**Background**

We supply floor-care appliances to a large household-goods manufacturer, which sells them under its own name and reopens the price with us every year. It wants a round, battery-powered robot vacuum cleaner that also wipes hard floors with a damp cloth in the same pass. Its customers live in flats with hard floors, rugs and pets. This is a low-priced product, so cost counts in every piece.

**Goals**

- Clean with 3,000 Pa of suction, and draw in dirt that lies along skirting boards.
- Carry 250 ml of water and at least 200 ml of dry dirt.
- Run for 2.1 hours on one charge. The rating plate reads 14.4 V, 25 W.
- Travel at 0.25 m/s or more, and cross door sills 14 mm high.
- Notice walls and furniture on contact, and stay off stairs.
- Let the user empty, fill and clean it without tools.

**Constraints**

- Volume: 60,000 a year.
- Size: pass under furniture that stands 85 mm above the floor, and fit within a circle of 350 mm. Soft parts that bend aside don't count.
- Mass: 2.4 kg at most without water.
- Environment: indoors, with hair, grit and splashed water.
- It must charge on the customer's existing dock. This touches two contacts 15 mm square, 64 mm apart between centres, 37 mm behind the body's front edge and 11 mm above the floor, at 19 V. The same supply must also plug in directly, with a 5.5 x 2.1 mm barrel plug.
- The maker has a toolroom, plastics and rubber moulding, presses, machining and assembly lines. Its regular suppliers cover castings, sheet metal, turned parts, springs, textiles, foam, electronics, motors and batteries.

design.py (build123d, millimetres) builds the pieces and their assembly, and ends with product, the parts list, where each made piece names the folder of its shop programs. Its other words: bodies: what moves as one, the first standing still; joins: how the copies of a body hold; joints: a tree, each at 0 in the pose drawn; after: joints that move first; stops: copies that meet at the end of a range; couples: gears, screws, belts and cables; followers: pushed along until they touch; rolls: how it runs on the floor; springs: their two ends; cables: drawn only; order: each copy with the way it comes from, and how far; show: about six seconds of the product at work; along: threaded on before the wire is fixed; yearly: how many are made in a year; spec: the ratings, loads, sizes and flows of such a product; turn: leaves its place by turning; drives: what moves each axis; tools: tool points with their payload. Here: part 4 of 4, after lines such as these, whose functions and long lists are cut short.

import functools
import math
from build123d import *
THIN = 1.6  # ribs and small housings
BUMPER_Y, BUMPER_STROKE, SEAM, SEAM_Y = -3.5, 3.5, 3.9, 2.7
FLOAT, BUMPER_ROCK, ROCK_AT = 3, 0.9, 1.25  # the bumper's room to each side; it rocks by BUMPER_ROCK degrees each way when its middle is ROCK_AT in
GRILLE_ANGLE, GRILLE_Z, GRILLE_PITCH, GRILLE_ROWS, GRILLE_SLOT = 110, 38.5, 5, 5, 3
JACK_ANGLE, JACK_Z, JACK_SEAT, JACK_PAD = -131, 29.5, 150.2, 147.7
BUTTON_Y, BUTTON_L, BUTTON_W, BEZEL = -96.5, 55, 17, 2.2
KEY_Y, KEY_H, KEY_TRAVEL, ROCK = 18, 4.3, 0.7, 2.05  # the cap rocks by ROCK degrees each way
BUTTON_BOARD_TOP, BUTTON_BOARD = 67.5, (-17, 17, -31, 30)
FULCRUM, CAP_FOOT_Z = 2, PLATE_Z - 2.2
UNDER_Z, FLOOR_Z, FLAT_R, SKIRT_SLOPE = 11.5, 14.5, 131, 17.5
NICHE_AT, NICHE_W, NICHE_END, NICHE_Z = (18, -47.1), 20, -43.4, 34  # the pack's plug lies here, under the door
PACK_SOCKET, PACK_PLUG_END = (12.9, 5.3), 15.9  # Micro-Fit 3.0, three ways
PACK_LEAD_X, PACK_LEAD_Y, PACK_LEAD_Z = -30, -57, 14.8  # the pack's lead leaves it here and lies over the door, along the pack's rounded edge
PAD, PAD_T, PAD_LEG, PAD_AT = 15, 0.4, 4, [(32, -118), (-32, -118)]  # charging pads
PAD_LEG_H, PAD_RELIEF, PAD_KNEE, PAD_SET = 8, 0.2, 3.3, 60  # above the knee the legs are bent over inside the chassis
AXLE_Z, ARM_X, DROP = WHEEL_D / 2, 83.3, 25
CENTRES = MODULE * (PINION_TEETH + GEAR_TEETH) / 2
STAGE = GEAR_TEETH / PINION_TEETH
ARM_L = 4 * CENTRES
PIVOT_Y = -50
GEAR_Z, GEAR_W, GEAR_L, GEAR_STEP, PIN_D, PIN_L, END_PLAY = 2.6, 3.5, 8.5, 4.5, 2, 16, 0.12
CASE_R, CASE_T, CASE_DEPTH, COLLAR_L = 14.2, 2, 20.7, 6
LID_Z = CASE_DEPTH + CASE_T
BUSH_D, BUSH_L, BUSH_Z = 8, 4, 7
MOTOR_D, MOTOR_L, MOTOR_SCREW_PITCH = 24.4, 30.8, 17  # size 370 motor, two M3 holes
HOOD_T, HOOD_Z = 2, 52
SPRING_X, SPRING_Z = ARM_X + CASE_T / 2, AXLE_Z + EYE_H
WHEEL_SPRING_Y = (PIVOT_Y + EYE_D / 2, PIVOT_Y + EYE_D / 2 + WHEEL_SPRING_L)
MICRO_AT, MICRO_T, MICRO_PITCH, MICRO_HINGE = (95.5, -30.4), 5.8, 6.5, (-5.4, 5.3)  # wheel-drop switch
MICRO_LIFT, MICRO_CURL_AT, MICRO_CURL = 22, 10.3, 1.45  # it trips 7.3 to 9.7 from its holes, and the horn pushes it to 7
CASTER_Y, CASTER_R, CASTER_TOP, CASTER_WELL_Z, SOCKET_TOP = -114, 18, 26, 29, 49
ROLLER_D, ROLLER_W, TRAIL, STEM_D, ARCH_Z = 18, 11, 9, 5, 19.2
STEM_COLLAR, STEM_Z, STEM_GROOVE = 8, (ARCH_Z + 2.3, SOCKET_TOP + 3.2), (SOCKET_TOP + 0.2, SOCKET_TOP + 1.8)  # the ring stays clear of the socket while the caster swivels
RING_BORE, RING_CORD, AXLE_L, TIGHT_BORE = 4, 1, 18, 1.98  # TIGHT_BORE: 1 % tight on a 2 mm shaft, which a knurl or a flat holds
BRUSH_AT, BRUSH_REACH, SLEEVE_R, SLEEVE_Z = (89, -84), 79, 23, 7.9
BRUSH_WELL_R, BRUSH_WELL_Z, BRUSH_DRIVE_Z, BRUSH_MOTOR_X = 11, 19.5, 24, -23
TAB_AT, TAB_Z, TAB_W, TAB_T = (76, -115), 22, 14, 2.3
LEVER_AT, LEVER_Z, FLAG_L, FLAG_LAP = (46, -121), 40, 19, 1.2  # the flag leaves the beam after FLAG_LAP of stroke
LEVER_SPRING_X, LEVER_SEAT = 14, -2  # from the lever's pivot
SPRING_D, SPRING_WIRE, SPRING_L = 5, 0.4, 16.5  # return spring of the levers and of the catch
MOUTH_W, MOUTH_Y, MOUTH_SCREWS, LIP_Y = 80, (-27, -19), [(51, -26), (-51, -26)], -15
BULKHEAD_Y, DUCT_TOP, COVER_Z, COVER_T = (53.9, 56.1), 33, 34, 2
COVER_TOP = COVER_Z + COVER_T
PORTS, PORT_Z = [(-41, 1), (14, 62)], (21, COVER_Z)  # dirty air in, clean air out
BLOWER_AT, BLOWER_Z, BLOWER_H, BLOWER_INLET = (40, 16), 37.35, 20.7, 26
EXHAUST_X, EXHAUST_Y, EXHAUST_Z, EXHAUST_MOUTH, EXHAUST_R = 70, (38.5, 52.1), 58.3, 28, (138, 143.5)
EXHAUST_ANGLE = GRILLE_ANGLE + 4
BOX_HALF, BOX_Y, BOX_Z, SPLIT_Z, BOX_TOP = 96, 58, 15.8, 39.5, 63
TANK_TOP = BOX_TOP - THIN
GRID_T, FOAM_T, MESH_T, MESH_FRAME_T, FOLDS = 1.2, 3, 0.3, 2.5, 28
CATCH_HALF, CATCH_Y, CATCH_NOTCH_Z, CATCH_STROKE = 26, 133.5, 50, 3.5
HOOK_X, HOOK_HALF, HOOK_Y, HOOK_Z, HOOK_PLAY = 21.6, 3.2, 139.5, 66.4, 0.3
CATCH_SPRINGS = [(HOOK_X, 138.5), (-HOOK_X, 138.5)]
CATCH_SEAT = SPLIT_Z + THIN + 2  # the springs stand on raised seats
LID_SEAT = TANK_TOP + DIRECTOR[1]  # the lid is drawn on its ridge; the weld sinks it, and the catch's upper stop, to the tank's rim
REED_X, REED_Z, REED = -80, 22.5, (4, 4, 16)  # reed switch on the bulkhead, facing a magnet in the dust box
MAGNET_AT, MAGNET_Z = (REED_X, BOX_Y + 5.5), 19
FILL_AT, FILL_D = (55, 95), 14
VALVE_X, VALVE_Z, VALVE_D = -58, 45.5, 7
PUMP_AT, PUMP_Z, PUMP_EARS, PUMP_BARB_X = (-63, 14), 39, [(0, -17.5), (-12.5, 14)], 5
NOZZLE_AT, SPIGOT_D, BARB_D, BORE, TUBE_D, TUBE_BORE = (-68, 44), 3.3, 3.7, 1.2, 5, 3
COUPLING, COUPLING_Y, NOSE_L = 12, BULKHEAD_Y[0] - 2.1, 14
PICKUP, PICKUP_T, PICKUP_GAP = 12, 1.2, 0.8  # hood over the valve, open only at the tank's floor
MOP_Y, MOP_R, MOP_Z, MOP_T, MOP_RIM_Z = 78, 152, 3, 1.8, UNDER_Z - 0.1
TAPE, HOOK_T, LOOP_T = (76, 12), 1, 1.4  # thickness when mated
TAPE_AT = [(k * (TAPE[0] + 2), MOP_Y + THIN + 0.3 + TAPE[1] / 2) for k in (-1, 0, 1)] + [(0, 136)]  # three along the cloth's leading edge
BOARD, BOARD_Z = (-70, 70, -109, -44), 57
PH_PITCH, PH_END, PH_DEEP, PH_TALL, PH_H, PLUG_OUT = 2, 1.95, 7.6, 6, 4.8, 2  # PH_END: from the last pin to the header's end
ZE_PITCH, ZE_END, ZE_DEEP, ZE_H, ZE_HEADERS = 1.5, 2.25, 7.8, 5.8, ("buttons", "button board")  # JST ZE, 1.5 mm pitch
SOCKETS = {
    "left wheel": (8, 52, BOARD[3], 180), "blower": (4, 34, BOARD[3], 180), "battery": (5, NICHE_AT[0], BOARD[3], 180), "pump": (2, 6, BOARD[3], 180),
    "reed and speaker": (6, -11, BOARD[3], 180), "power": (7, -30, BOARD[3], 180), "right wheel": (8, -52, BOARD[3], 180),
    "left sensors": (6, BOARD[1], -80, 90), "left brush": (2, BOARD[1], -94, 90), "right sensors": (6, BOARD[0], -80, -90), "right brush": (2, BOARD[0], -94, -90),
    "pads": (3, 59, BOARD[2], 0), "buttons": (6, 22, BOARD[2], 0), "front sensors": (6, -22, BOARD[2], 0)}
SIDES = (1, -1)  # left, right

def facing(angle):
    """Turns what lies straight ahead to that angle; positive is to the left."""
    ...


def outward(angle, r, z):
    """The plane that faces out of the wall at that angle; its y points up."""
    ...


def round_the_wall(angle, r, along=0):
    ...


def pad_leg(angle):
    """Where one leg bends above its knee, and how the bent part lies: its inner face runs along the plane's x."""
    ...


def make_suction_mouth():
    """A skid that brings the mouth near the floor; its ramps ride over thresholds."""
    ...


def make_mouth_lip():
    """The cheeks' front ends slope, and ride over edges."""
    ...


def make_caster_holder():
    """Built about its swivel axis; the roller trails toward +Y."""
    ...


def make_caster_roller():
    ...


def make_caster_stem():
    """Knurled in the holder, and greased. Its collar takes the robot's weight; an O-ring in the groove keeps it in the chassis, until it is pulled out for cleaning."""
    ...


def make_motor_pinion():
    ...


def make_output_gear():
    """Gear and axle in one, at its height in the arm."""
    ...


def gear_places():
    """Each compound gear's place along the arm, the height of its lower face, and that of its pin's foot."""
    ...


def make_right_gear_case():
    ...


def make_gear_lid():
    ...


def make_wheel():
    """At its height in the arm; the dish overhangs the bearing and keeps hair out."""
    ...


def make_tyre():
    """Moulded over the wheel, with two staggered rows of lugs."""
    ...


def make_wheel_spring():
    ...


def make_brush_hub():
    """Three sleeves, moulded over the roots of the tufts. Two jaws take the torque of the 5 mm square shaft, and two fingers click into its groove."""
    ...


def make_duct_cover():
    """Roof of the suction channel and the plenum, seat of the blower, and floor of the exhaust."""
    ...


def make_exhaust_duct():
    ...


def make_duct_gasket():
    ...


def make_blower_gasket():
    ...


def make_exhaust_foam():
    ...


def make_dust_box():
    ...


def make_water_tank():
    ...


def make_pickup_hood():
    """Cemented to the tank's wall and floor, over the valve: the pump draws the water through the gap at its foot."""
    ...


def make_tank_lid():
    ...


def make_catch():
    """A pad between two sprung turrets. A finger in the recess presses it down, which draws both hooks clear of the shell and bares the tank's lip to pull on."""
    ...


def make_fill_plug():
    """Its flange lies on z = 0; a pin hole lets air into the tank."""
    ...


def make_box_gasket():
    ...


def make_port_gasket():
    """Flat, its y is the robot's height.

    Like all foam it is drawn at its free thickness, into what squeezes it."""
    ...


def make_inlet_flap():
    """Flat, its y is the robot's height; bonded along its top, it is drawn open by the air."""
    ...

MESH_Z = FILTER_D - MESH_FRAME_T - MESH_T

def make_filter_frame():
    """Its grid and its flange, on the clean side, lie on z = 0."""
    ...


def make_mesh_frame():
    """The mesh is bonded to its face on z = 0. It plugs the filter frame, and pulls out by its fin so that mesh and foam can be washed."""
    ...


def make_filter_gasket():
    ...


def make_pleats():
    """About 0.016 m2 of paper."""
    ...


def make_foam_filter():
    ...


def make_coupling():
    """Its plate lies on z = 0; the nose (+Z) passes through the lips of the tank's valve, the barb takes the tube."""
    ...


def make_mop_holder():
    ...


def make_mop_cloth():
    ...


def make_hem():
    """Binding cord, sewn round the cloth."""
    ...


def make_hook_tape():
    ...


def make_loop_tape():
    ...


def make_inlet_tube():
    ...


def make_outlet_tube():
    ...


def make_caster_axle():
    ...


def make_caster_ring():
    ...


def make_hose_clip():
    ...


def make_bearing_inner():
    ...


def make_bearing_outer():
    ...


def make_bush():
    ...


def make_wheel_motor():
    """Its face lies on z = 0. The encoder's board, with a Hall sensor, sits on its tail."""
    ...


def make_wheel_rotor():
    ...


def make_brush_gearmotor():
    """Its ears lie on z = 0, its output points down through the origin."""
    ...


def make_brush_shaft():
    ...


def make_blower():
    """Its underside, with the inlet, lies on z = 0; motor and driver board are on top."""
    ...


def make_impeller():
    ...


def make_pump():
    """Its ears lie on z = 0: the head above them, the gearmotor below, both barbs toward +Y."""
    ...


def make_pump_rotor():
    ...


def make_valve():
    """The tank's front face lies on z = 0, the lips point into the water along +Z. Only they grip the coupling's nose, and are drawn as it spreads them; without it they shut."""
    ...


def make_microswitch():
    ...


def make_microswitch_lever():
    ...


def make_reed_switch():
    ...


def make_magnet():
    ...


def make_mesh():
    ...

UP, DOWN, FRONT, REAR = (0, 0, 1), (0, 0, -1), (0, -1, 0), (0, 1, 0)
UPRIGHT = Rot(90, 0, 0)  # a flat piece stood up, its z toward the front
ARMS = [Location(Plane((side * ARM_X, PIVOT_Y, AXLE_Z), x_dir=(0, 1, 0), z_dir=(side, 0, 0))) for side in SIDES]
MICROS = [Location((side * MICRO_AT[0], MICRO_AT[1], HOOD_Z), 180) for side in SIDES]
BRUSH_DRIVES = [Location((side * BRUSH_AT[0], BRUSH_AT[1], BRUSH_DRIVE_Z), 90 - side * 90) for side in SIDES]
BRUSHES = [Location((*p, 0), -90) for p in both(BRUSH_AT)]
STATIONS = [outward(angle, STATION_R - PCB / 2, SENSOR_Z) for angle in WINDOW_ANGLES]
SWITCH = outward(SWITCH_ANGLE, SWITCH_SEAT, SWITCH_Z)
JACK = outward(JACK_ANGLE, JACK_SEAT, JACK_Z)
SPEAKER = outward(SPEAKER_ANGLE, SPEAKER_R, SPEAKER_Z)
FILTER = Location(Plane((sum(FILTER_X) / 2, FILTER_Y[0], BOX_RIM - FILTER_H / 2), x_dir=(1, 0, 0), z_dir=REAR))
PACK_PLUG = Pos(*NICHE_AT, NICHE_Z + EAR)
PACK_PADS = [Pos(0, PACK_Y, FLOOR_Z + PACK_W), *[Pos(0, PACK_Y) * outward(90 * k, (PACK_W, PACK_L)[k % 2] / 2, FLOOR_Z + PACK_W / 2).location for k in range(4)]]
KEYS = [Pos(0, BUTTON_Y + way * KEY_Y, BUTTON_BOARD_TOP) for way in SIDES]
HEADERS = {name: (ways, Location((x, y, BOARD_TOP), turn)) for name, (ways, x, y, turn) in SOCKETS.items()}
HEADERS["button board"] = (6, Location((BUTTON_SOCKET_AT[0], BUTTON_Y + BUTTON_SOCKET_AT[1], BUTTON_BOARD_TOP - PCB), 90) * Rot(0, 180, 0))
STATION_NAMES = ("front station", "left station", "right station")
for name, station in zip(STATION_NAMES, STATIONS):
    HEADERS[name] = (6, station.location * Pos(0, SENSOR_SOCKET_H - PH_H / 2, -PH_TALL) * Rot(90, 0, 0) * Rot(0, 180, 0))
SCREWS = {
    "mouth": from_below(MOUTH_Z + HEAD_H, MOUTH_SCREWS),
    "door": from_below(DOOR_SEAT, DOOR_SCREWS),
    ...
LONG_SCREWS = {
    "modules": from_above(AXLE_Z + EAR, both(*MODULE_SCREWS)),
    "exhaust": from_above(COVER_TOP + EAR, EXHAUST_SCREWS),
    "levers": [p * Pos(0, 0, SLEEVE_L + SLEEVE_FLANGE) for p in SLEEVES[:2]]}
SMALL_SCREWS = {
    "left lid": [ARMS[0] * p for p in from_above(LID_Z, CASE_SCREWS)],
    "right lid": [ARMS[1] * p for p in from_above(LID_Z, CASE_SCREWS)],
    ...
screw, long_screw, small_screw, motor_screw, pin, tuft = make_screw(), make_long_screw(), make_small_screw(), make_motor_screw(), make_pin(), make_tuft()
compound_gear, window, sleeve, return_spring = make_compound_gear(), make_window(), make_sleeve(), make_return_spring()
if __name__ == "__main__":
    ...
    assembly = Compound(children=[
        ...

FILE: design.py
        ARMS[1] * make_right_gear_case(),  # Right gear case-1
        *[arm * make_gear_lid() for arm in ARMS],  # Gear lid
        *[arm * make_wheel_motor() for arm in ARMS],  # Wheel motor
        *[arm * make_wheel_rotor() for arm in ARMS],  # Wheel motor rotor
        *[arm * Pos(0, s * MOTOR_SCREW_PITCH / 2, CASE_T) * motor_screw for arm in ARMS for s in SIDES],  # Motor screw
        *[arm * Pos(0, 0, GEAR_Z - 0.4) * make_motor_pinion() for arm in ARMS],  # Motor pinion
        *[arm * Pos(x, 0, foot) * pin for arm in ARMS for x, z, foot in gear_places()],  # Pin
        *[arm * Pos(x, 0, z) * compound_gear for arm in ARMS for x, z, foot in gear_places()],  # Compound gear
        *[arm * Pos(ARM_L, 0, BUSH_Z) * make_bush() for arm in ARMS],  # Axle bush
        *[arm * Pos(ARM_L, 0) * make_output_gear() for arm in ARMS],  # Output gear
        *[arm * Pos(ARM_L, 0, LID_Z) * make_bearing_outer() for arm in ARMS],  # Bearing outer ring
        *[arm * Pos(ARM_L, 0, LID_Z) * make_bearing_inner() for arm in ARMS],  # Bearing inner ring
        *[arm * Pos(ARM_L, 0) * make_wheel() for arm in ARMS],  # Wheel
        *[arm * Pos(ARM_L, 0) * make_tyre() for arm in ARMS],  # Tyre
        *[Pos(side * SPRING_X, WHEEL_SPRING_Y[0], SPRING_Z) * Rot(-90, 0, 0) * make_wheel_spring() for side in SIDES],  # Wheel spring
        *[place * make_microswitch() for place in MICROS],  # Drop switch
        *[place * make_microswitch_lever() for place in MICROS],  # Drop switch lever
        Pos(0, CASTER_Y) * make_caster_holder(),  # Caster holder-1
        Pos(0, CASTER_Y) * make_caster_stem(),  # Caster stem-1
        Pos(0, CASTER_Y, sum(STEM_GROOVE) / 2) * make_caster_ring(),  # Caster ring-1
        Pos(0, CASTER_Y + TRAIL, ROLLER_D / 2) * Rot(0, 90, 0) * make_caster_roller(),  # Caster roller-1
        Pos(-AXLE_L / 2, CASTER_Y + TRAIL, ROLLER_D / 2) * Rot(0, 90, 0) * make_caster_axle(),  # Caster axle-1
        *[place * make_brush_gearmotor() for place in BRUSH_DRIVES],  # Brush gearmotor
        *[place * make_brush_shaft() for place in BRUSH_DRIVES],  # Brush shaft
        *[place * make_brush_hub() for place in BRUSHES],  # Brush hub
        *[place * Rot(0, 0, k * 120) * tuft for place in BRUSHES for k in range(3)],  # Bristle tuft
        Pos() * make_suction_mouth(),  # Suction mouth-1
        Pos() * make_mouth_lip(),  # Mouth lip-1
        Pos(0, 0, COVER_Z - 1.5) * make_duct_gasket(),  # Duct gasket-1
        Pos() * make_duct_cover(),  # Duct cover-1
        Pos(*BLOWER_AT, COVER_TOP) * make_blower_gasket(),  # Blower gasket-1
        Pos(*BLOWER_AT, BLOWER_Z) * make_blower(),  # Blower-1
        Pos(*BLOWER_AT, BLOWER_Z) * make_impeller(),  # Blower impeller-1
        Pos() * make_exhaust_duct(),  # Exhaust duct-1
        outward(EXHAUST_ANGLE, EXHAUST_R[1] - 5, COVER_TOP).location * make_exhaust_foam(),  # Exhaust foam-1
        Pos(*PUMP_AT, PUMP_Z) * make_pump(),  # Pump-1
        Pos(*PUMP_AT, PUMP_Z) * make_pump_rotor(),  # Pump rotor-1
        Pos() * make_inlet_tube(),  # Inlet tube-1
        Pos() * make_outlet_tube(),  # Outlet tube-1
        Pos(*NOZZLE_AT, FLOOR_Z + 2) * make_hose_clip(),  # Hose clip-1
        Pos(VALVE_X, COUPLING_Y, VALVE_Z) * Rot(-90, 0, 0) * make_coupling(),  # Water coupling-1
        Pos() * make_dust_box(),  # Dust box-1
        Pos() * make_water_tank(),  # Water tank-1
        Pos() * make_pickup_hood(),  # Pick-up hood-1
        Pos() * make_tank_lid(),  # Tank lid-1
        Pos(0, 0, SPLIT_Z - 1.5) * make_box_gasket(),  # Box gasket-1
        Pos(0, BOX_Y + 0.9) * UPRIGHT * make_port_gasket(),  # Port gasket-1
        Pos(0, BOX_Y + THIN + 0.62) * UPRIGHT * make_inlet_flap(),  # Inlet flap-1
        FILTER * make_filter_frame(),  # Filter frame-1
        FILTER * Pos(0, 0, -2.7) * make_filter_gasket(),  # Filter gasket-1
        FILTER * Pos(0, 0, GRID_T) * make_pleats(),  # HEPA pleats-1
        FILTER * Pos(0, 0, MESH_Z - FOAM_T) * make_foam_filter(),  # Foam filter-1
        FILTER * Pos(0, 0, MESH_Z) * make_mesh(),  # Mesh screen-1
        FILTER * Pos(0, 0, MESH_Z + MESH_T) * make_mesh_frame(),  # Mesh frame-1
        Pos(*MAGNET_AT, MAGNET_Z) * make_magnet(),  # Magnet-1
        Pos(REED_X, BULKHEAD_Y[0] - REED[1] / 2, REED_Z) * make_reed_switch(),  # Reed switch-1
        Pos() * make_catch(),  # Catch-1
        *[Pos(x, y, CATCH_SEAT) * return_spring for x, y in CATCH_SPRINGS],  # Return spring
        Pos(*FILL_AT, LID_SEAT) * make_fill_plug(),  # Fill plug-1
        Pos(VALVE_X, BOX_Y, VALVE_Z) * Rot(-90, 0, 0) * make_valve(),  # Tank valve-1
        Pos() * make_mop_holder(),  # Mop holder-1
        Pos() * make_mop_cloth(),  # Mop cloth-1
        Pos() * make_hem(),  # Mop hem-1
        *[Pos(x, y, MOP_Z + LOOP_T) * make_hook_tape() for x, y in TAPE_AT],  # Hook tape
        *[Pos(x, y, MOP_Z) * make_loop_tape() for x, y in TAPE_AT],  # Loop tape
        *[place * screw for places in SCREWS.values() for place in places],  # Screw
        *[place * long_screw for places in LONG_SCREWS.values() for place in places],  # Long screw
        *[place * small_screw for places in SMALL_SCREWS.values() for place in places],  # Small screw
    ])


# ---------------------------------------------------------------- the product

WHITE, DARK, SMOKE, GEAR = "#f2f2f2 plastic", "#303033 plastic", "#3c4044 clear plastic", "#ece8dc plastic"


def made(name, material, finish, **more):
    return {name: {"folder": name.lower().replace("-", "").replace(" ", "_"), "material": material, "finish": finish, **more}}


def bought(name, what, material=None, finish=None, grams=None, **more):
    return {name: {"bought": what, **({"material": material, "finish": finish, "grams": grams} if material else {}), **more}}


def copies(piece, *numbers):
    return [f"{piece}-{n}" for n in numbers]


def screws(what):
    piece, table = next(kind for kind in (("Screw", SCREWS), ("Long screw", LONG_SCREWS), ("Small screw", SMALL_SCREWS)) if what in kind[1])
    uses = [use for use, places in table.items() for _ in places]
    return [f"{piece}-{n + 1}" for n, use in enumerate(uses) if use == what]


def connector(kind, name):
    if name in ZE_HEADERS:
        return f"ZE {kind.lower()}-{ZE_HEADERS.index(name) + 1}"
    if kind == "Socket" and name in STATION_NAMES:
        return f"Upright socket-{STATION_NAMES.index(name) + 1}"
    ways = HEADERS[name][0]
    return f"{kind} {ways}-way-{[n for n, (w, _) in HEADERS.items() if w == ways and n not in ZE_HEADERS].index(name) + 1}"


def put(names, way=None, travel=0, **more):
    return {"put": [names] if isinstance(names, str) else names, **({"from": list(way), "travel": travel} if way is not None else {}), **more}


def group(name, *steps):
    return {"group": name, "steps": list(steps)}


def hinge(name, on, at, axis, **more):
    return {"name": name, "type": "hinge", "on": on, "moves": name, "at": list(at), "axis": list(axis), **more}


def slide(name, on, at, axis, stroke, **more):
    return {"name": name, "type": "slide", "on": on, "moves": name, "at": list(at), "axis": list(axis), "range": [0, stroke], **more}


def mouth(name):
    """The way that a socket's mouth faces."""
    return -Plane(HEADERS[name][1]).y_dir


def plug_end(name):
    """Where the wires leave a plug."""
    return (HEADERS[name][1] * Pos(0, -PLUG_OUT, PH_H / 2)).position


def core_wire(d, colour, points, last):
    """One wire through the corners, with bends of a little over three diameters."""
    through = [(points[0], (points[1] - points[0]).normalized())]
    for a, b, c in zip(points, points[1:], points[2:]):
        before, after = (b - a).normalized(), (c - b).normalized()
        reach = 3.3 * d * math.tan(math.radians(before.get_angle(after)) / 2)
        through += [(b - before * reach, before), (b + after * reach, after)]
    through.append((points[-1], (points[-1] - points[-2]).normalized()))
    through = [t for t, following in zip(through, through[1:]) if (t[0] - following[0]).length > 0.8] + through[-1:]
    bodies = ["body"] * (len(through) - 1) + [last]
    return {"d": d, "finish": f"{colour} PVC", "through": [[b, [round(v, 2) for v in p], [round(v, 3) for v in w]] for b, (p, w) in zip(bodies, through)]}


def twin(colour, d, points, across_them, last="body"):
    """A coloured and a black core side by side."""
    points, aside = [*map(Vector, points)], Vector(across_them).normalized() * (d / 2 + 0.1)
    offsets = [aside]
    for a, b, c in zip(points, points[1:], points[2:]):
        before = (b - a).normalized()
        mitre = (before + (c - b).normalized()).normalized()
        offsets.append(aside - before * aside.dot(mitre) / before.dot(mitre))
        aside -= mitre * 2 * aside.dot(mitre)
    return [core_wire(d, shade, [p + o * way for p, o in zip(points, [*offsets, aside])], last) for way, shade in zip(SIDES, (colour, "black"))]


def lead(colour, socket_name, straight, *corners, d=1.1, aside=0, last="body"):
    """A lead from its plug, straight out and then round the corners; aside: its place along a plug that several leads share."""
    way = Plane(HEADERS[socket_name][1]).x_dir
    start = plug_end(socket_name) + way * aside
    return twin(colour, d, [start, start + mouth(socket_name) * straight, *corners], way, last)


def pad_lead(side, colour, *corners):
    """One core from the pads' plug to a pad's eye."""
    start, eye = plug_end("pads") + (side * PH_PITCH, 0, 0), Vector(side * PAD_EYE.X, PAD_EYE.Y, PAD_EYE.Z)
    return core_wire(1.3, colour, [start, start + mouth("pads") * 6, *map(Vector, corners), eye + (0, 0, 14), eye], "body")


def pack_lead():
    """Thin-walled AWG 22, from the plug round a loop in the niche to the pack: long enough to unplug with the pack outside."""
    start, loop_x = (PACK_PLUG * Pos(-2, 0, -PACK_PLUG_END)).position, NICHE_AT[0] + NICHE_W / 2 - 2
    corners = [(start.X, start.Y), (loop_x, NICHE_END - 2), (loop_x, PACK_LEAD_Y), (PACK_LEAD_X + 6, PACK_LEAD_Y), (PACK_LEAD_X, PACK_LEAD_Y - 2.5)]
    return twin("red", 1.3, [start, *[(*corner, PACK_LEAD_Z) for corner in corners]], REAR)


def switch_lead(tab, aside, straight, corner, behind):
    """One pole of the power switch, from its place along the plug to its tab; two wires drawn as one."""
    start, on_axis = plug_end("power") + (aside, 0, 0), lambda depth: (SWITCH.location * Pos(tab, 0, -depth)).position
    return core_wire(1.5, "red", [start, start + mouth("power") * straight, Vector(corner), on_axis(behind), on_axis(15.5)], "body")


def edge_x(name):
    return SOCKETS[name][1]


def into(name, straight):
    """The last two corners of a lead that ends in another plug."""
    return plug_end(name) + mouth(name) * straight, plug_end(name)

def wheel_module(n, side, hand):
    """Bodies, joints and order of the left (n = 1) or right wheel module."""
    Hand, out, x, axis = hand.capitalize(), (side, 0, 0), side * ARM_X, (1, 0, 0)
    gears, pins = (copies(piece, 3 * n - 2, 3 * n - 1, 3 * n) for piece in ("Compound gear", "Pin"))
    case, hood, cradle, motor_screws = f"{Hand} gear case-1", f"{Hand} wheel hood-1", f"{Hand} wheel cradle-1", copies("Motor screw", 2 * n - 1, 2 * n)
    train = [(f"{hand} rotor", f"Motor pinion-{n}"), *[(f"{hand} gear {k + 1}", g) for k, g in enumerate(gears)], (f"{hand} wheel", f"Output gear-{n}")]
    lever = (MICROS[n - 1] * Pos(*MICRO_HINGE, 2.9)).position
    return {
        "bodies": {
            f"{hand} arm": [case, f"Gear lid-{n}", f"Wheel motor-{n}", f"Bearing outer ring-{n}", f"Axle bush-{n}", *pins, *motor_screws, *screws(f"{hand} lid")],
            f"{hand} rotor": [f"Wheel motor rotor-{n}", f"Motor pinion-{n}"],
            **{body: [copy] for body, copy in train[1:4]},
            f"{hand} wheel": [f"Output gear-{n}", f"Bearing inner ring-{n}", f"Wheel-{n}", f"Tyre-{n}", *screws(f"{hand} wheel")],
            f"{hand} drop lever": [f"Drop switch lever-{n}"]},
        "joins": [[f"Axle bush-{n}", case, "press"], [f"Motor pinion-{n}", f"Wheel motor rotor-{n}", "press"], [f"Bearing outer ring-{n}", f"Gear lid-{n}", "press"],
                  [f"Tyre-{n}", f"Wheel-{n}", "overmould"], [f"Drop switch-{n}", hood, "press"]],
        "joints": [
            hinge(f"{hand} arm", "body", (x, PIVOT_Y, AXLE_Z), axis, range=[-DROP, 0], lifted=True),
            *[hinge(body, f"{hand} arm", (side * (ARM_X + LID_Z / 2), PIVOT_Y + k * CENTRES, AXLE_Z), axis) for k, (body, _) in enumerate(train)],
            hinge(f"{hand} drop lever", "body", lever, DOWN, range=[0, MICRO_LIFT])],
        "stops": [{"joint": f"{hand} arm", "at": angle, "between": [case, hood]} for angle in (-DROP, 0)],
        "couples": [{"follows": a[0], "drive": b[0], "ratio": -STAGE, "between": [a[1], b[1]]} for a, b in list(zip(train, train[1:]))[::-1]],
        "followers": [{"joint": f"{hand} drop lever", "between": [f"Drop switch lever-{n}", case], "toward": -1}],
        "springs": [{"copy": f"Wheel spring-{n}", "from": [f"{hand} arm", [side * SPRING_X, WHEEL_SPRING_Y[0], SPRING_Z]], "to": ["body", [side * SPRING_X, WHEEL_SPRING_Y[1], SPRING_Z]]}],
        "drives": [{"joint": f"{hand} wheel", "by": [f"Wheel motor-{n}", f"Wheel motor rotor-{n}"], "rated": 0.11, "peak": 0.35, "speed": 510}],  # 65.6 to 1 at 66 %; the driver's current limit sets the peak
        "order": [
            group(f"{hand} tyred wheel", put(f"Wheel-{n}"), put(f"Tyre-{n}", out, 20)),
            group(f"{hand} swing arm", put(case), put([f"Wheel motor-{n}", f"Wheel motor rotor-{n}"], (-side, 0, 0), 20), put(motor_screws, out, 30),
                  put(f"Motor pinion-{n}", out, 25), put([*pins, f"Axle bush-{n}"], out, 25), *[put(g, out, 25) for g in gears], put(f"Output gear-{n}", out, 20), put(f"Gear lid-{n}", out, 30),
                  put(screws(f"{hand} lid"), out, 20), put([f"Bearing outer ring-{n}", f"Bearing inner ring-{n}"], out, 20), put(f"@{hand} tyred wheel", out, 20), put(screws(f"{hand} wheel"), out, 15)),
            group(f"{hand} wheel module", put(cradle), put(f"@{hand} swing arm", UP, 40), put(hood, UP, 40), put(screws(f"{hand} hood"), UP, 40),
                  put([f"Drop switch-{n}", f"Drop switch lever-{n}"], UP, 20), put(f"Wheel spring-{n}", UP, 15)),
            put(f"@{hand} wheel module", UP, 70)]}


def side_brush(n, side, hand):
    tufts, hub = copies("Bristle tuft", 3 * n - 2, 3 * n - 1, 3 * n), f"Brush hub-{n}"
    return {
        "bodies": {f"{hand} brush": [hub, f"Brush shaft-{n}", *tufts]},
        "joins": [[hub, f"Brush shaft-{n}", "snap"], *[[hub, t, "overmould"] for t in tufts]],
        "joints": [hinge(f"{hand} brush", "body", (side * BRUSH_AT[0], BRUSH_AT[1], BRUSH_DRIVE_Z), UP)],
        "drives": [{"joint": f"{hand} brush", "by": [f"Brush gearmotor-{n}", f"Brush shaft-{n}"], "rated": 0.03, "peak": 0.1, "speed": 900}],
        "order": [group(f"{hand} side brush", put(tufts), put(hub, UP, 20)), put(f"@{hand} side brush", DOWN, 20)]}


def bumper_lever(n, side, hand):
    lever, x, y, z = f"{hand.capitalize()} bumper lever-1", side * (LEVER_AT[0] + LEVER_SPRING_X), LEVER_AT[1] + LEVER_SEAT, LEVER_Z + TAB_T / 2
    return {
        "bodies": {f"{hand} lever": [lever]},
        "joints": [hinge(f"{hand} lever", "body", (side * LEVER_AT[0], LEVER_AT[1], LEVER_Z), (0, 0, side), range=[0, 12.5])],
        "followers": [{"joint": f"{hand} lever", "between": [lever, "Bumper-1"], "toward": -1}],
        "springs": [{"copy": f"Return spring-{n}", "from": [f"{hand} lever", [x, y, z]], "to": ["body", [x, y + SPRING_L, z]]}]}


MODULES, SIDE_BRUSHES, LEVERS = ([f(1, 1, "left"), f(2, -1, "right")] for f in (wheel_module, side_brush, bumper_lever))
PAIRS = MODULES + SIDE_BRUSHES + LEVERS


def of_pairs(word):
    return [entry for pair in PAIRS for entry in pair.get(word, [])]


WHEEL_MOTOR = "brushed DC motor 370 with magnetic encoder and 2 mm D-shaft, 12 V, 6200 rpm, 2.5 mN m rated, 12 mN m and 0.9 A at stall"
BRUSH_MOTOR = "side brush gear motor, 12 V 0.1 A, 40:1, 150 rpm, 0.03 N m, grooved 5 mm square shaft"
BLOWER = "centrifugal blower with brushless motor and driver, 14.4 V 18 W, 25000 rpm, 3000 Pa"
PUMP = "peristaltic pump with gear motor, 12 V 0.06 A, 40 rpm, 5 ml/min"
MICROSWITCH = "snap-action microswitch D2F-01L3 with curled lever, 0.1 A 30 V"
ROCKER = "slim rocker switch 21 x 9.5, cut-out 19.2 x 6.8, 1-pole, 6 A"
TACT = "sealed push key KSC7, 4.3 high, 0.7 travel, 3.5 N"
SOCKET = "DC barrel socket, panel 5.5 x 2.1, M8, 24 V 2 A"
HOOK_AND_LOOP = "hook and loop tape 12 x 76, 2.4 thick when mated"
JACK_THREAD = {"d": 8, "pitch": 0.75, "from": [0, 0, 0]}
PAD_EYE = Vector(*PAD_AT[0], UNDER_Z - PAD_T) + pad_leg(PAD_SET)[0].from_local_coords((2, 0, PAD_T))  # where the lead is soldered to the left pad
ENCODER = (ARM_X - MOTOR_L - 3.6, PIVOT_Y + 9.3, AXLE_Z + 6)  # where the lead enters the left wheel motor
CONTAINER = ["Dust box-1", "Water tank-1", "Pick-up hood-1", "Filter gasket-1", "Tank lid-1", "Box gasket-1", "Port gasket-1", "Inlet flap-1", "Filter frame-1", "HEPA pleats-1", "Foam filter-1", "Fill plug-1", "Tank valve-1", "Return spring-3", "Return spring-4", "Mesh screen-1", "Mesh frame-1", "Magnet-1"]

product = {
    "name": "Robot vacuum cleaner and mop",
    "yearly": 60000,
    "pieces": {
        **made("Chassis", "ABS", WHITE), **made("Upper shell", "ABS", WHITE), **made("Top plate", "ABS", WHITE), **made("Bumper", "ABS", WHITE),
        **made("Window", "PC", DARK), **made("Rub strip", "rubber EPDM", "#f2f2f2 rubber"),  # the windows' dye passes infrared
        **made("Button rim", "ABS", "copper"), **made("Button cap", "PC", WHITE),
        **made("Left bumper lever", "acetal (POM)", DARK), **made("Right bumper lever", "acetal (POM)", DARK), **made("Sleeve", "acetal (POM)", GEAR),
        **made("Return spring", "stainless steel 304", "stainless steel"), **made("Wheel spring", "spring steel", "steel"),
        **made("Battery door", "ABS", WHITE), **made("Battery pad", "foam", "black foam"), **made("Charging pad", "brass C260", "nickel", set=True),
        **{name: entry for hand in ("Left", "Right") for piece in ("wheel cradle", "wheel hood", "gear case") for name, entry in made(f"{hand} {piece}", "ABS", DARK).items()},
        **made("Gear lid", "ABS", DARK), **made("Motor pinion", "acetal (POM)", GEAR), **made("Compound gear", "acetal (POM)", GEAR), **made("Output gear", "acetal (POM)", GEAR),
        **made("Wheel", "ABS", "#b8b8b8 plastic"), **made("Tyre", "TPE", "#262626 rubber"),
        **made("Caster holder", "acetal (POM)", DARK), **made("Caster roller", "acetal (POM)", GEAR), **made("Caster stem", "cold-heading steel C10C", "zinc steel"),
        **made("Brush hub", "PP", WHITE), **made("Suction mouth", "ABS", "#8c8c8c plastic"), **made("Mouth lip", "TPE", "#505050 rubber"),
        **made("Duct cover", "ABS", "#b8b8b8 plastic"), **made("Exhaust duct", "ABS", "#8c8c8c plastic"),
        **{name: entry for piece in ("Duct gasket", "Blower gasket", "Exhaust foam", "Box gasket", "Port gasket", "Filter gasket", "Foam filter") for name, entry in made(piece, "foam", "black foam").items()},  # gaskets of cellular EPDM, filters of open-cell PU
        **made("Dust box", "ABS", SMOKE), **made("Water tank", "ABS", SMOKE), **made("Tank lid", "ABS", SMOKE), **made("Catch", "acetal (POM)", "black plastic"),
        **made("Fill plug", "silicone", "#8c8c8c rubber"), **made("Inlet flap", "rubber EPDM", "#505050 rubber"), **made("Filter frame", "ABS", DARK), **made("Mesh frame", "ABS", DARK),
        **made("Pick-up hood", "ABS", SMOKE), **made("Water coupling", "ABS", WHITE), **made("Mop holder", "ABS", WHITE), **made("Mop cloth", "fabric", "#d8d4d6 fabric"),
        **made("Main board", "FR4", "green"), **made("Button board", "FR4", "green"), **made("Sensor board", "FR4", "green"), **made("Sensor shroud", "ABS", "black plastic", set=True),
        **bought("Screw", "TAPPING 2.9x9.5"), **bought("Long screw", "TAPPING 2.9x13"), **bought("Small screw", "TAPPING 2.2x6.5"), **bought("Motor screw", "ISO7045 M3x5"),  # the motor screws have a locking patch
        **bought("Pin", "ISO2338 2x16"), **bought("Caster ring", "ORING 4x1"), **bought("Bearing outer ring", "BEARING 688"), **bought("Bearing inner ring", "BEARING 688"),
        **bought("Wheel motor", WHEEL_MOTOR, "steel", "zinc steel", 52, threads=[{"male": False, "d": 3, "pitch": 0.5, "from": [0, s * MOTOR_SCREW_PITCH / 2, 0], "to": [0, s * MOTOR_SCREW_PITCH / 2, -3.6]} for s in SIDES]),
        **bought("Caster axle", "steel axle 2 x 18, knurled at both ends", "stainless steel 303", "stainless steel", 0.45),
        **bought("Axle bush", "sintered bronze bush 4 x 8 x 4", "sintered bronze SINT-A50, oil-soaked", "bronze", 1),
        **bought("Wheel motor rotor", WHEEL_MOTOR, "steel", "steel", 3),
        **bought("Brush gearmotor", BRUSH_MOTOR, "ABS and steel", "#8c8c8c plastic", 42), **bought("Brush shaft", BRUSH_MOTOR, "acetal (POM)", GEAR, 3),
        **bought("Blower", BLOWER, "PBT-GF30 and steel", "black plastic", 95), **bought("Blower impeller", BLOWER, "PBT-GF30", GEAR, 25),
        **bought("Pump", PUMP, "ABS and steel", "#8c8c8c plastic", 24), **bought("Pump rotor", PUMP, "acetal (POM)", GEAR, 2),
        **bought("Battery pack", "lithium-ion pack, 4 x 18650, 14.4 V 2600 mAh, with protection board and thermistor", "cells in a PVC sleeve", "#1f5fbf plastic", 195),
        **bought("Pack socket", "Micro-Fit 3.0 panel housing, 3-way, 5 A a pin", "PA6", "black plastic", 1), **bought("Pack plug", "Micro-Fit 3.0 latching plug, 3-way, 5 A a pin", "PA6", "black plastic", 0.7),
        **bought("Drop switch", MICROSWITCH, "PBT", "black plastic", 0.5), **bought("Drop switch lever", MICROSWITCH, "stainless steel 301", "stainless steel", 0.1),
        **bought("Power switch", ROCKER, "PA6", "black plastic", 2), **bought("Power rocker", ROCKER, "PA6", "black plastic", 0.6),
        **bought("Key", TACT, "PA6", "black plastic", 0.2), **bought("Key plunger", TACT, "PA6", "black plastic", 0.03),
        **bought("Charging socket", SOCKET, "PA6 and brass", "#606060 plastic", 1.5, threads=[{"male": True, **JACK_THREAD, "to": [0, 0, -8]}]),
        **bought("Socket nut", "thin nut M8 x 0.75, 10 across flats", "brass", "nickel", 0.6, threads=[{"male": False, **JACK_THREAD, "to": [0, 0, -2]}]),
        **bought("Loudspeaker", "film speaker 20 mm, 32 ohm 0.25 W", "steel", "#707070 paint", 2.5),
        **bought("Light barrier", "slotted optical switch ITR9608, 3.3 V", "PC", "black plastic", 0.7),
        **bought("Cliff sensor", "reflective infrared sensor in housing, 3.3 V", "PC", "black plastic", 1.5),
        **{name: entry for ways in range(2, 9) for kind, what in (("Socket", "header"), ("Plug", "crimp housing")) for name, entry in bought(f"{kind} {ways}-way", f"JST PH {ways}-way {what}, 2 A a pin", "PA6", GEAR, 0.08 * ways).items()},
        **bought("Upright socket", "JST PH 6-way top-entry header, 2 A a pin", "PA6", GEAR, 0.4),
        **bought("ZE socket", "JST ZE 6-way header, 2 A a pin", "PA6", GEAR, 0.5), **bought("ZE plug", "JST ZE 6-way crimp housing, 2 A a pin", "PA6", GEAR, 0.5),
        **bought("Bristle tuft", "nylon bristles 0.2 mm, cut tuft", "PA6", "#8a6240 plastic", 0.4, flexible=True),
        **bought("HEPA pleats", "pleated HEPA filter paper", "filter paper", "white", 6),
        **bought("Mesh screen", "woven nylon mesh, 0.3 mm", "fabric", "white fabric", 0.2), **bought("Magnet", "MAGNET 6x3"),
        **bought("Reed switch", "reed switch in a case 4 x 4 x 16, 0.5 A", "ABS", "black plastic", 0.4),
        **bought("Tank valve", "silicone duckbill valve 7 mm", "silicone", "#e0e0e0 rubber", 0.3), **bought("Hose clip", "spring band hose clip 5 mm", "stainless steel 301", "stainless steel", 0.2),
        **bought("Inlet tube", "silicone tube 3 x 5", "silicone", "#e0e0e0 rubber", 0.3, tube=TUBE_D), **bought("Outlet tube", "silicone tube 3 x 5, 42 long", "silicone", "#e0e0e0 rubber", 0.6, tube=TUBE_D),
        **bought("Mop hem", "polyester binding cord 4.4 mm", "fabric", "#c8c2c6 fabric", 4),
        **bought("Hook tape", HOOK_AND_LOOP, "fabric", "white fabric", 0.3), **bought("Loop tape", HOOK_AND_LOOP, "fabric", "white fabric", 0.3)},
    "bodies": {
        "body": ["Chassis-1"],
        "bumper": ["Bumper-1", "Rub strip-1", *copies("Window", 1, 2, 3)],
        "caster": ["Caster holder-1", "Caster stem-1", "Caster ring-1", "Caster axle-1"], "caster roller": ["Caster roller-1"],
        "impeller": ["Blower impeller-1"], "pump": ["Pump rotor-1"], "container": CONTAINER, "catch": ["Catch-1"],
        "button": ["Button cap-1"], "dock key": ["Key plunger-1"], "start key": ["Key plunger-2"], "power": ["Power rocker-1"],
        **{body: names for pair in PAIRS for body, names in pair["bodies"].items()}},
    "joins": [
        *of_pairs("joins"),
        *[[w, "Bumper-1", "glue"] for w in copies("Window", 1, 2, 3)], ["Rub strip-1", "Bumper-1", "glue"],
        ["Caster stem-1", "Caster holder-1", "press"], ["Caster axle-1", "Caster holder-1", "press"], ["Caster ring-1", "Caster stem-1", "snap"],
        *[[p, "Chassis-1", "stake"] for p in copies("Charging pad", 1, 2)],
        *[[p, "Battery pack-1", "glue"] for p in copies("Battery pad", 1, 2, 3, 4, 5)], ["Pack socket-1", "Chassis-1", "snap"], ["Pack plug-1", "Pack socket-1", "snap"], ["Power switch-1", "Upper shell-1", "snap"],
        *[[connector("Socket", name), "Main board-1", "solder"] for name in SOCKETS], *[[b, "Main board-1", "solder"] for b in copies("Light barrier", 1, 2)],
        *[[p, "Button board-1", "solder"] for p in ("Key-1", "Key-2", connector("Socket", "button board"))],
        *[[p, f"Sensor board-{n + 1}", "solder"] for n, name in enumerate(STATION_NAMES) for p in (connector("Socket", name), f"Cliff sensor-{n + 1}")],
        *[[f"Sensor shroud-{n}", f"Sensor board-{n}", "stake"] for n in (1, 2, 3)],
        *[[connector("Plug", name), connector("Socket", name), "press"] for name in HEADERS],  # held by their contacts and a detent
        ["Duct gasket-1", "Duct cover-1", "glue"], ["Blower gasket-1", "Duct cover-1", "glue"], ["Exhaust foam-1", "Exhaust duct-1", "glue"],  # all foam that is glued is self-adhesive
        ["Inlet tube-1", "Pump-1", "press"], ["Inlet tube-1", "Water coupling-1", "press"], ["Outlet tube-1", "Pump-1", "press"], ["Outlet tube-1", "Chassis-1", "press"], ["Hose clip-1", "Outlet tube-1", "clamp"],
        ["Tank lid-1", "Water tank-1", "weld"],  # ultrasonic
        ["Pick-up hood-1", "Water tank-1", "glue"],  # solvent cement
        ["Water tank-1", "Dust box-1", "snap"], ["Box gasket-1", "Water tank-1", "glue"], ["Port gasket-1", "Dust box-1", "glue"], ["Inlet flap-1", "Dust box-1", "glue"],
        ["Filter gasket-1", "Filter frame-1", "glue"], ["HEPA pleats-1", "Filter frame-1", "glue"], ["Foam filter-1", "Filter frame-1", "press"], ["Fill plug-1", "Tank lid-1", "press"], ["Tank valve-1", "Water tank-1", "press"],
        ["Mesh screen-1", "Mesh frame-1", "glue"], ["Mesh frame-1", "Filter frame-1", "press"], ["Magnet-1", "Dust box-1", "glue"], ["Reed switch-1", "Chassis-1", "glue"],
        ["Mop holder-1", "Chassis-1", "snap"], ["Mop hem-1", "Mop cloth-1", "sew"],
        *[[t, "Mop holder-1", "glue"] for t in copies("Hook tape", 1, 2, 3, 4)], *[[t, "Mop cloth-1", "sew"] for t in copies("Loop tape", 1, 2, 3, 4)]],
    "joints": [
        {"name": "bumper", "type": "turn-slide", "on": "body", "moves": "bumper", "at": [0, TAB_AT[1], TAB_Z], "axis": list(REAR), "about": list(UP),
         "range": {"slide": [0, BUMPER_STROKE], "turn": [-BUMPER_ROCK, BUMPER_ROCK]}, "after": {"bumper.slide": ROCK_AT}},  # it also floats sideways
        *of_pairs("joints"),
        hinge("caster", "body", (0, CASTER_Y, CASTER_WELL_Z), UP), hinge("caster roller", "caster", (0, CASTER_Y + TRAIL, ROLLER_D / 2), (1, 0, 0)),  # the caster also pulls out downward
        hinge("impeller", "body", (*BLOWER_AT, BLOWER_Z + BLOWER_H), DOWN), hinge("pump", "body", (*PUMP_AT, PUMP_Z), UP),
        slide("container", "body", (0, BOX_Y, SPLIT_Z), REAR, 100, comes_out=True, after={"catch": CATCH_STROKE}),
        slide("catch", "container", (0, HOOK_Y, TANK_TOP), DOWN, CATCH_STROKE),
        hinge("button", "body", (0, BUTTON_Y, BUTTON_BOARD_TOP + FULCRUM / 2), (1, 0, 0), range=[-ROCK, ROCK]),  # the keys' own springs level it
        slide("dock key", "body", KEYS[0].position, DOWN, KEY_TRAVEL), slide("start key", "body", KEYS[1].position, DOWN, KEY_TRAVEL),
        hinge("power", "body", SWITCH.origin - SWITCH.z_dir, UP, range=[-12, 0], holds_by=["Power rocker-1", "Power switch-1"])],
    "stops": [
        *of_pairs("stops"),
        {"joint": "bumper.slide", "at": 0, "between": ["Bumper-1", "Sleeve-3"]},
        {"joint": "bumper.slide", "at": BUMPER_STROKE, "between": ["Bumper-1", "Upper shell-1"]},
        {"joint": "container", "at": 0, "between": ["Dust box-1", "Chassis-1"]},
        {"joint": "catch", "at": 0, "between": ["Catch-1", "Tank lid-1"]}, {"joint": "catch", "at": CATCH_STROKE, "between": ["Catch-1", "Water tank-1"]}],
    "couples": of_pairs("couples"),
    "followers": [*of_pairs("followers"), *[{"joint": key, "between": [f"Key plunger-{n}", "Button cap-1"], "toward": -1} for n, key in ((1, "dock key"), (2, "start key"))]],
    "springs": [*of_pairs("springs"), *[{"copy": f"Return spring-{n}", "from": ["container", [*p, CATCH_SEAT]], "to": ["catch", [*p, CATCH_SEAT + SPRING_L]]} for n, p in enumerate(CATCH_SPRINGS, 3)]],
    "rolls": {"along": list(FRONT), "wheels": [["left wheel", "Tyre-1"], ["right wheel", "Tyre-2"], ["caster roller", "Caster roller-1"]]},
    "drives": [
        *of_pairs("drives"),
        {"joint": "impeller", "by": ["Blower-1", "Blower impeller-1"], "rated": 0.005, "peak": 0.007, "speed": 150000},
        {"joint": "pump", "by": ["Pump-1", "Pump rotor-1"], "rated": 0.02, "peak": 0.06, "speed": 240}],
    "tools": [{"on": "Water tank-1", "at": [0, 95, 50], "payload_kg": 0.25}],  # a full tank
    # Rails. Pack: 14.4 V, 1.8 A running and 3.5 A at most, through its plug under the door, the lead "battery" (two pins a pole), a 4 A fuse and the power switch (lead "power").
    # Charge: 19 V, 0.6 A, from the pads ("pads") or the side socket ("power") through diodes and a CN3704 charger, 0.5 A up to 16.8 V; the dock is a product of its own.
    # Logic: 3.3 V, 0.5 A, from the main board's step-down converter. The 12 V motors are pulsed, so that they see 12 V at most.
    # Wheel motors (limited to 0.65 A), their encoders and the drop switches: an H-bridge each, "left wheel" and "right wheel"; it brakes by shorting the motor.
    # Brushes (0.3 A), pump (0.2 A) and loudspeaker: a low-side switch each, on the lead of that name. Blower (1.3 A): its own driver, with PWM and speed lines.
    # Inputs: reed switch ("reed and speaker"), keys ("buttons"), obstacle, dock and cliff sensors (three "sensors" leads);
    # the bumper's light barriers are on the board. There is no emergency stop: the power switch cuts every drive.
    "cables": [
        *lead("red", "battery", 6, (NICHE_AT[0], BOARD[3] + PLUG_OUT + 6, 50.3), (*NICHE_AT, 50.3), (PACK_PLUG * Pos(0, 0, 8.9)).position, d=1.6),
        *pack_lead(),
        *lead("yellow", "blower", 10, (edge_x("blower"), BLOWER_AT[1] - 25, 61), d=1.5),
        *lead("blue", "pump", 14, (edge_x("pump"), -28, 45), (-40, -20, 45), (PUMP_AT[0] + 6, -19, 45), (PUMP_AT[0] + 7, -8, 45), (PUMP_AT[0] + 8, PUMP_AT[1] - 14, 45)),
        switch_lead(0, 5, 76, (-98, 45, 61), 27), switch_lead(6, 1, 72, (-100, 43, 56), 31),
        *lead("red", "power", 68, (-98, 38, 52), (-100, 60, 40), (-103, 76, JACK_Z), JACK.origin - JACK.z_dir * 12, aside=5),
        *lead("white", "reed and speaker", 50, (-30, 22, 65), (-97, 31, 65), SPEAKER.origin - SPEAKER.z_dir * 24, SPEAKER.origin - SPEAKER.z_dir * 4, aside=4),
        *lead("green", "reed and speaker", 84, (-60, 44, 57), (REED_X, 46, 54), (REED_X, BULKHEAD_Y[0] - REED[1] / 2, 42), (REED_X, BULKHEAD_Y[0] - REED[1] / 2, REED_Z + REED[2] / 2), aside=-2),
        *lead("white", "buttons", 6.5, (edge_x("buttons"), -117.5, 35), (8, -120, 35), *into("button board", 9), d=1.6),  # a loop that lets the shell be lifted
        *lead("yellow", "front sensors", 6, *into("front station", 7), d=1.6),
        pad_lead(1, "red", (40, -114, 50)), pad_lead(-1, "black", (40, -126, 50), (20, -126, 34), (-20, -126, 34)),
        *[cable for side, hand in zip(SIDES, ("left", "right")) for cable in (
            *lead("orange", f"{hand} wheel", 11, (side * 50, -31, 48), (side * ENCODER[0], ENCODER[1], 44), (side * ENCODER[0], *ENCODER[1:]), d=1.6, aside=2, last=f"{hand} arm"),
            *lead("white", f"{hand} wheel", 17, (side * 70, -18, HOOD_Z + 2.9), (side * MICRO_AT[0], -18, HOOD_Z + 2.9), (side * MICRO_AT[0], MICRO_AT[1] + 5, HOOD_Z + 2.9), aside=-6),
            *lead("yellow", f"{hand} sensors", 14, *into(f"{hand} station", 9), d=1.6),
            *lead("red", f"{hand} brush", 14, (side * 86, BRUSH_AT[1], 46), (side * (BRUSH_AT[0] + BRUSH_MOTOR_X + MOTOR_D / 2), BRUSH_AT[1], 46)))]],
    "order": [
        put("Chassis-1"), put(copies("Charging pad", 1, 2), DOWN, 15), put("Pack socket-1", UP, 35),
        group("caster", put("Caster holder-1"), put("Caster stem-1", UP, 12), put("Caster roller-1", DOWN, 20), put("Caster axle-1", (1, 0, 0), 35), put("Caster ring-1", UP, 6)),
        put("@caster", DOWN, 45),
        group("mouth", put("Suction mouth-1"), put("Mouth lip-1", UP, 15)), put("@mouth", DOWN, 15), put(screws("mouth"), DOWN, 15),
        *[put([f"Brush gearmotor-{n}", f"Brush shaft-{n}"], UP, 60) for n in (1, 2)], put(screws("brush drives"), UP, 50),
        *MODULES[0]["order"], *MODULES[1]["order"], put(screws("modules"), UP, 50),
        group("cover", put("Duct cover-1"), put("Duct gasket-1", DOWN, 10), put("Blower gasket-1", UP, 30)), put("@cover", UP, 40), put(screws("cover"), UP, 40),
        put(["Blower-1", "Blower impeller-1"], UP, 40), put(screws("blower"), UP, 35),
        put("Exhaust duct-1", UP, 40), put(screws("exhaust"), UP, 40), put("Exhaust foam-1", outward(EXHAUST_ANGLE, 0, 0).z_dir, 15),
        group("pump", put(["Pump-1", "Pump rotor-1"]), put(["Inlet tube-1", "Outlet tube-1"], REAR, 10), put("Water coupling-1", REAR, 12), put("Hose clip-1", DOWN, 8)), put("@pump", UP, 55), put(screws("pump"), UP, 35),
        put(["Left bumper lever-1", "Right bumper lever-1"], UP, 30), put(copies("Sleeve", 1, 2), UP, 30), put(screws("levers"), UP, 35), put(copies("Return spring", 1, 2), UP, 30),
        *[step for n, name in enumerate(STATION_NAMES) for step in (
            group(name, put(f"Sensor board-{n + 1}"), put(f"Cliff sensor-{n + 1}", DOWN, 10), put(f"Sensor shroud-{n + 1}", STATIONS[n].z_dir, 10), put(connector("Socket", name), mouth(name), 10), put(connector("Plug", name), mouth(name), 8)), put(f"@{name}", UP, 50))],
        put("Loudspeaker-1", UP, 35), put("Reed switch-1", UP, 50),
        group("board", put("Main board-1"), put([connector("Socket", name) for name in SOCKETS], UP, 10), put(copies("Light barrier", 1, 2), DOWN, 10)),
        put("@board", UP, 25), put(screws("board"), UP, 20),
        *[put([connector("Plug", name) for name in SOCKETS if SOCKETS[name][3] == turn], tuple(facing(turn) * Pos(*FRONT))[0], 6) for turn in (0, 90, 180, -90)],
        group("bumper", put("Bumper-1"), *[put(f"Window-{n + 1}", station.z_dir, 15) for n, station in enumerate(STATIONS)], put("Rub strip-1", FRONT, 30)),
        put("@bumper", FRONT, 160), put(copies("Sleeve", 3, 4), UP, 60), put(screws("bumper"), UP, 60),
        group("screen", put("Mesh frame-1"), put("Mesh screen-1", FRONT, 5)),
        group("filter", put("Filter frame-1"), put("HEPA pleats-1", REAR, 28), put("Foam filter-1", REAR, 10), put("@screen", REAR, 8), put("Filter gasket-1", FRONT, 8)),
        group("tank", put("Water tank-1"), put("Pick-up hood-1", UP, 25), put(copies("Return spring", 3, 4), UP, 25), put("Catch-1", UP, 25), put("Tank lid-1", UP, 15), put("Tank valve-1", FRONT, 15), put("Fill plug-1", UP, 10), put("Box gasket-1", DOWN, 15)),
        group("container", put("Dust box-1"), put("Magnet-1", UP, 25), put("Inlet flap-1", UP, 25), put("Port gasket-1", FRONT, 10), put("@filter", UP, 25), put("@tank", UP, 25)),
        put("@container", REAR, 100),
        group("buttons", put("Button board-1"), put(copies("Key", 1, 2) + copies("Key plunger", 1, 2), UP, 10), put(connector("Socket", "button board"), DOWN, 10), put(connector("Plug", "button board"), mouth("button board"), 8)),
        group("top", put("Top plate-1"), put("Button rim-1", DOWN, 15), put("Button cap-1", DOWN, 15), put("@buttons", DOWN, 15), put(screws("buttons"), DOWN, 15)),
        group("shell", put("Upper shell-1"), put(["Power switch-1", "Power rocker-1"], SWITCH.z_dir, 20), put("Charging socket-1", JACK.z_dir, 20), put("Socket nut-1", -JACK.z_dir, 12),
              put("@top", UP, 20), put(screws("plate"), DOWN, 15)),
        put("@shell", UP, 65), put(screws("shell"), DOWN, 65),
        group("pack", put("Battery pack-1"), *[put(f"Battery pad-{n}", Plane(place).z_dir, 8) for n, place in enumerate(PACK_PADS, 1)]),
        put("Pack plug-1", DOWN, 30), put("@pack", DOWN, 55), put("Battery door-1", DOWN, 15), put(screws("door"), DOWN, 20),
        *SIDE_BRUSHES[0]["order"], *SIDE_BRUSHES[1]["order"],
        group("cloth", put("Mop cloth-1"), put("Mop hem-1", UP, 10), put([*copies("Loop tape", 1, 2, 3, 4), *copies("Hook tape", 1, 2, 3, 4)], UP, 10)),
        group("mop", put("Mop holder-1"), put("@cloth", DOWN, 10)), put("@mop", DOWN, 25)],
    "show": [
        {"move": {"button": ROCK}, "seconds": 0.3}, {"move": {"button": 0}, "seconds": 0.3},
        {"move": {"roll": 300, "left brush": -1080, "right brush": 1080, "impeller": 7200, "pump": 360}, "seconds": 2.2, "steady": True},
        {"move": {"bumper.slide": ROCK_AT, "bumper.turn": BUMPER_ROCK}, "seconds": 0.2}, {"move": {"bumper.slide": BUMPER_STROKE, "bumper.turn": 0}, "seconds": 0.2},
        {"move": {"bumper.slide": 0, "roll": 150, "caster": 180, "left brush": -1680, "right brush": 1680, "impeller": 11000, "pump": 540}, "seconds": 1.2},
        {"move": {"left arm": -DROP, "right arm": -DROP}, "seconds": 0.5}, {"move": {"left arm": 0, "right arm": 0}, "seconds": 0.4},
        {"move": {"catch": CATCH_STROKE}, "seconds": 0.3}, {"move": {"container": 70}, "seconds": 0.8}, {"move": {"container": 0}, "seconds": 0.8}, {"move": {"catch": 0}, "seconds": 0.2}],
    "spec": {"size": [None, None, 76], "grams": 2150, "volts": 14.4, "watts": 25, "run_hours": 2.1, "flows": [
        {"of": "air", "bar": 0.03, "in": [0, sum(MOUTH_Y) / 2, FLOOR_Z], "out": [sum(PORTS[0]) / 2, BOX_Y - 1, sum(PORT_Z) / 2], "bore": 6},  # up to the inlet flap
        {"of": "air", "bar": 0.03, "in": [sum(PORTS[1]) / 2, BOX_Y + 3, sum(PORT_Z) / 2], "out": [*round_the_wall(EXHAUST_ANGLE, EXHAUST_R[0]), GRILLE_Z + 2 * GRILLE_PITCH], "bore": 4},  # from the filter to the exhaust foam
        {"of": "water", "bar": 0.1, "in": [VALVE_X, BOX_Y + PICKUP + 4, VALVE_Z], "out": [*NOZZLE_AT, UNDER_Z + 0.5], "bore": 0.5}]},
}
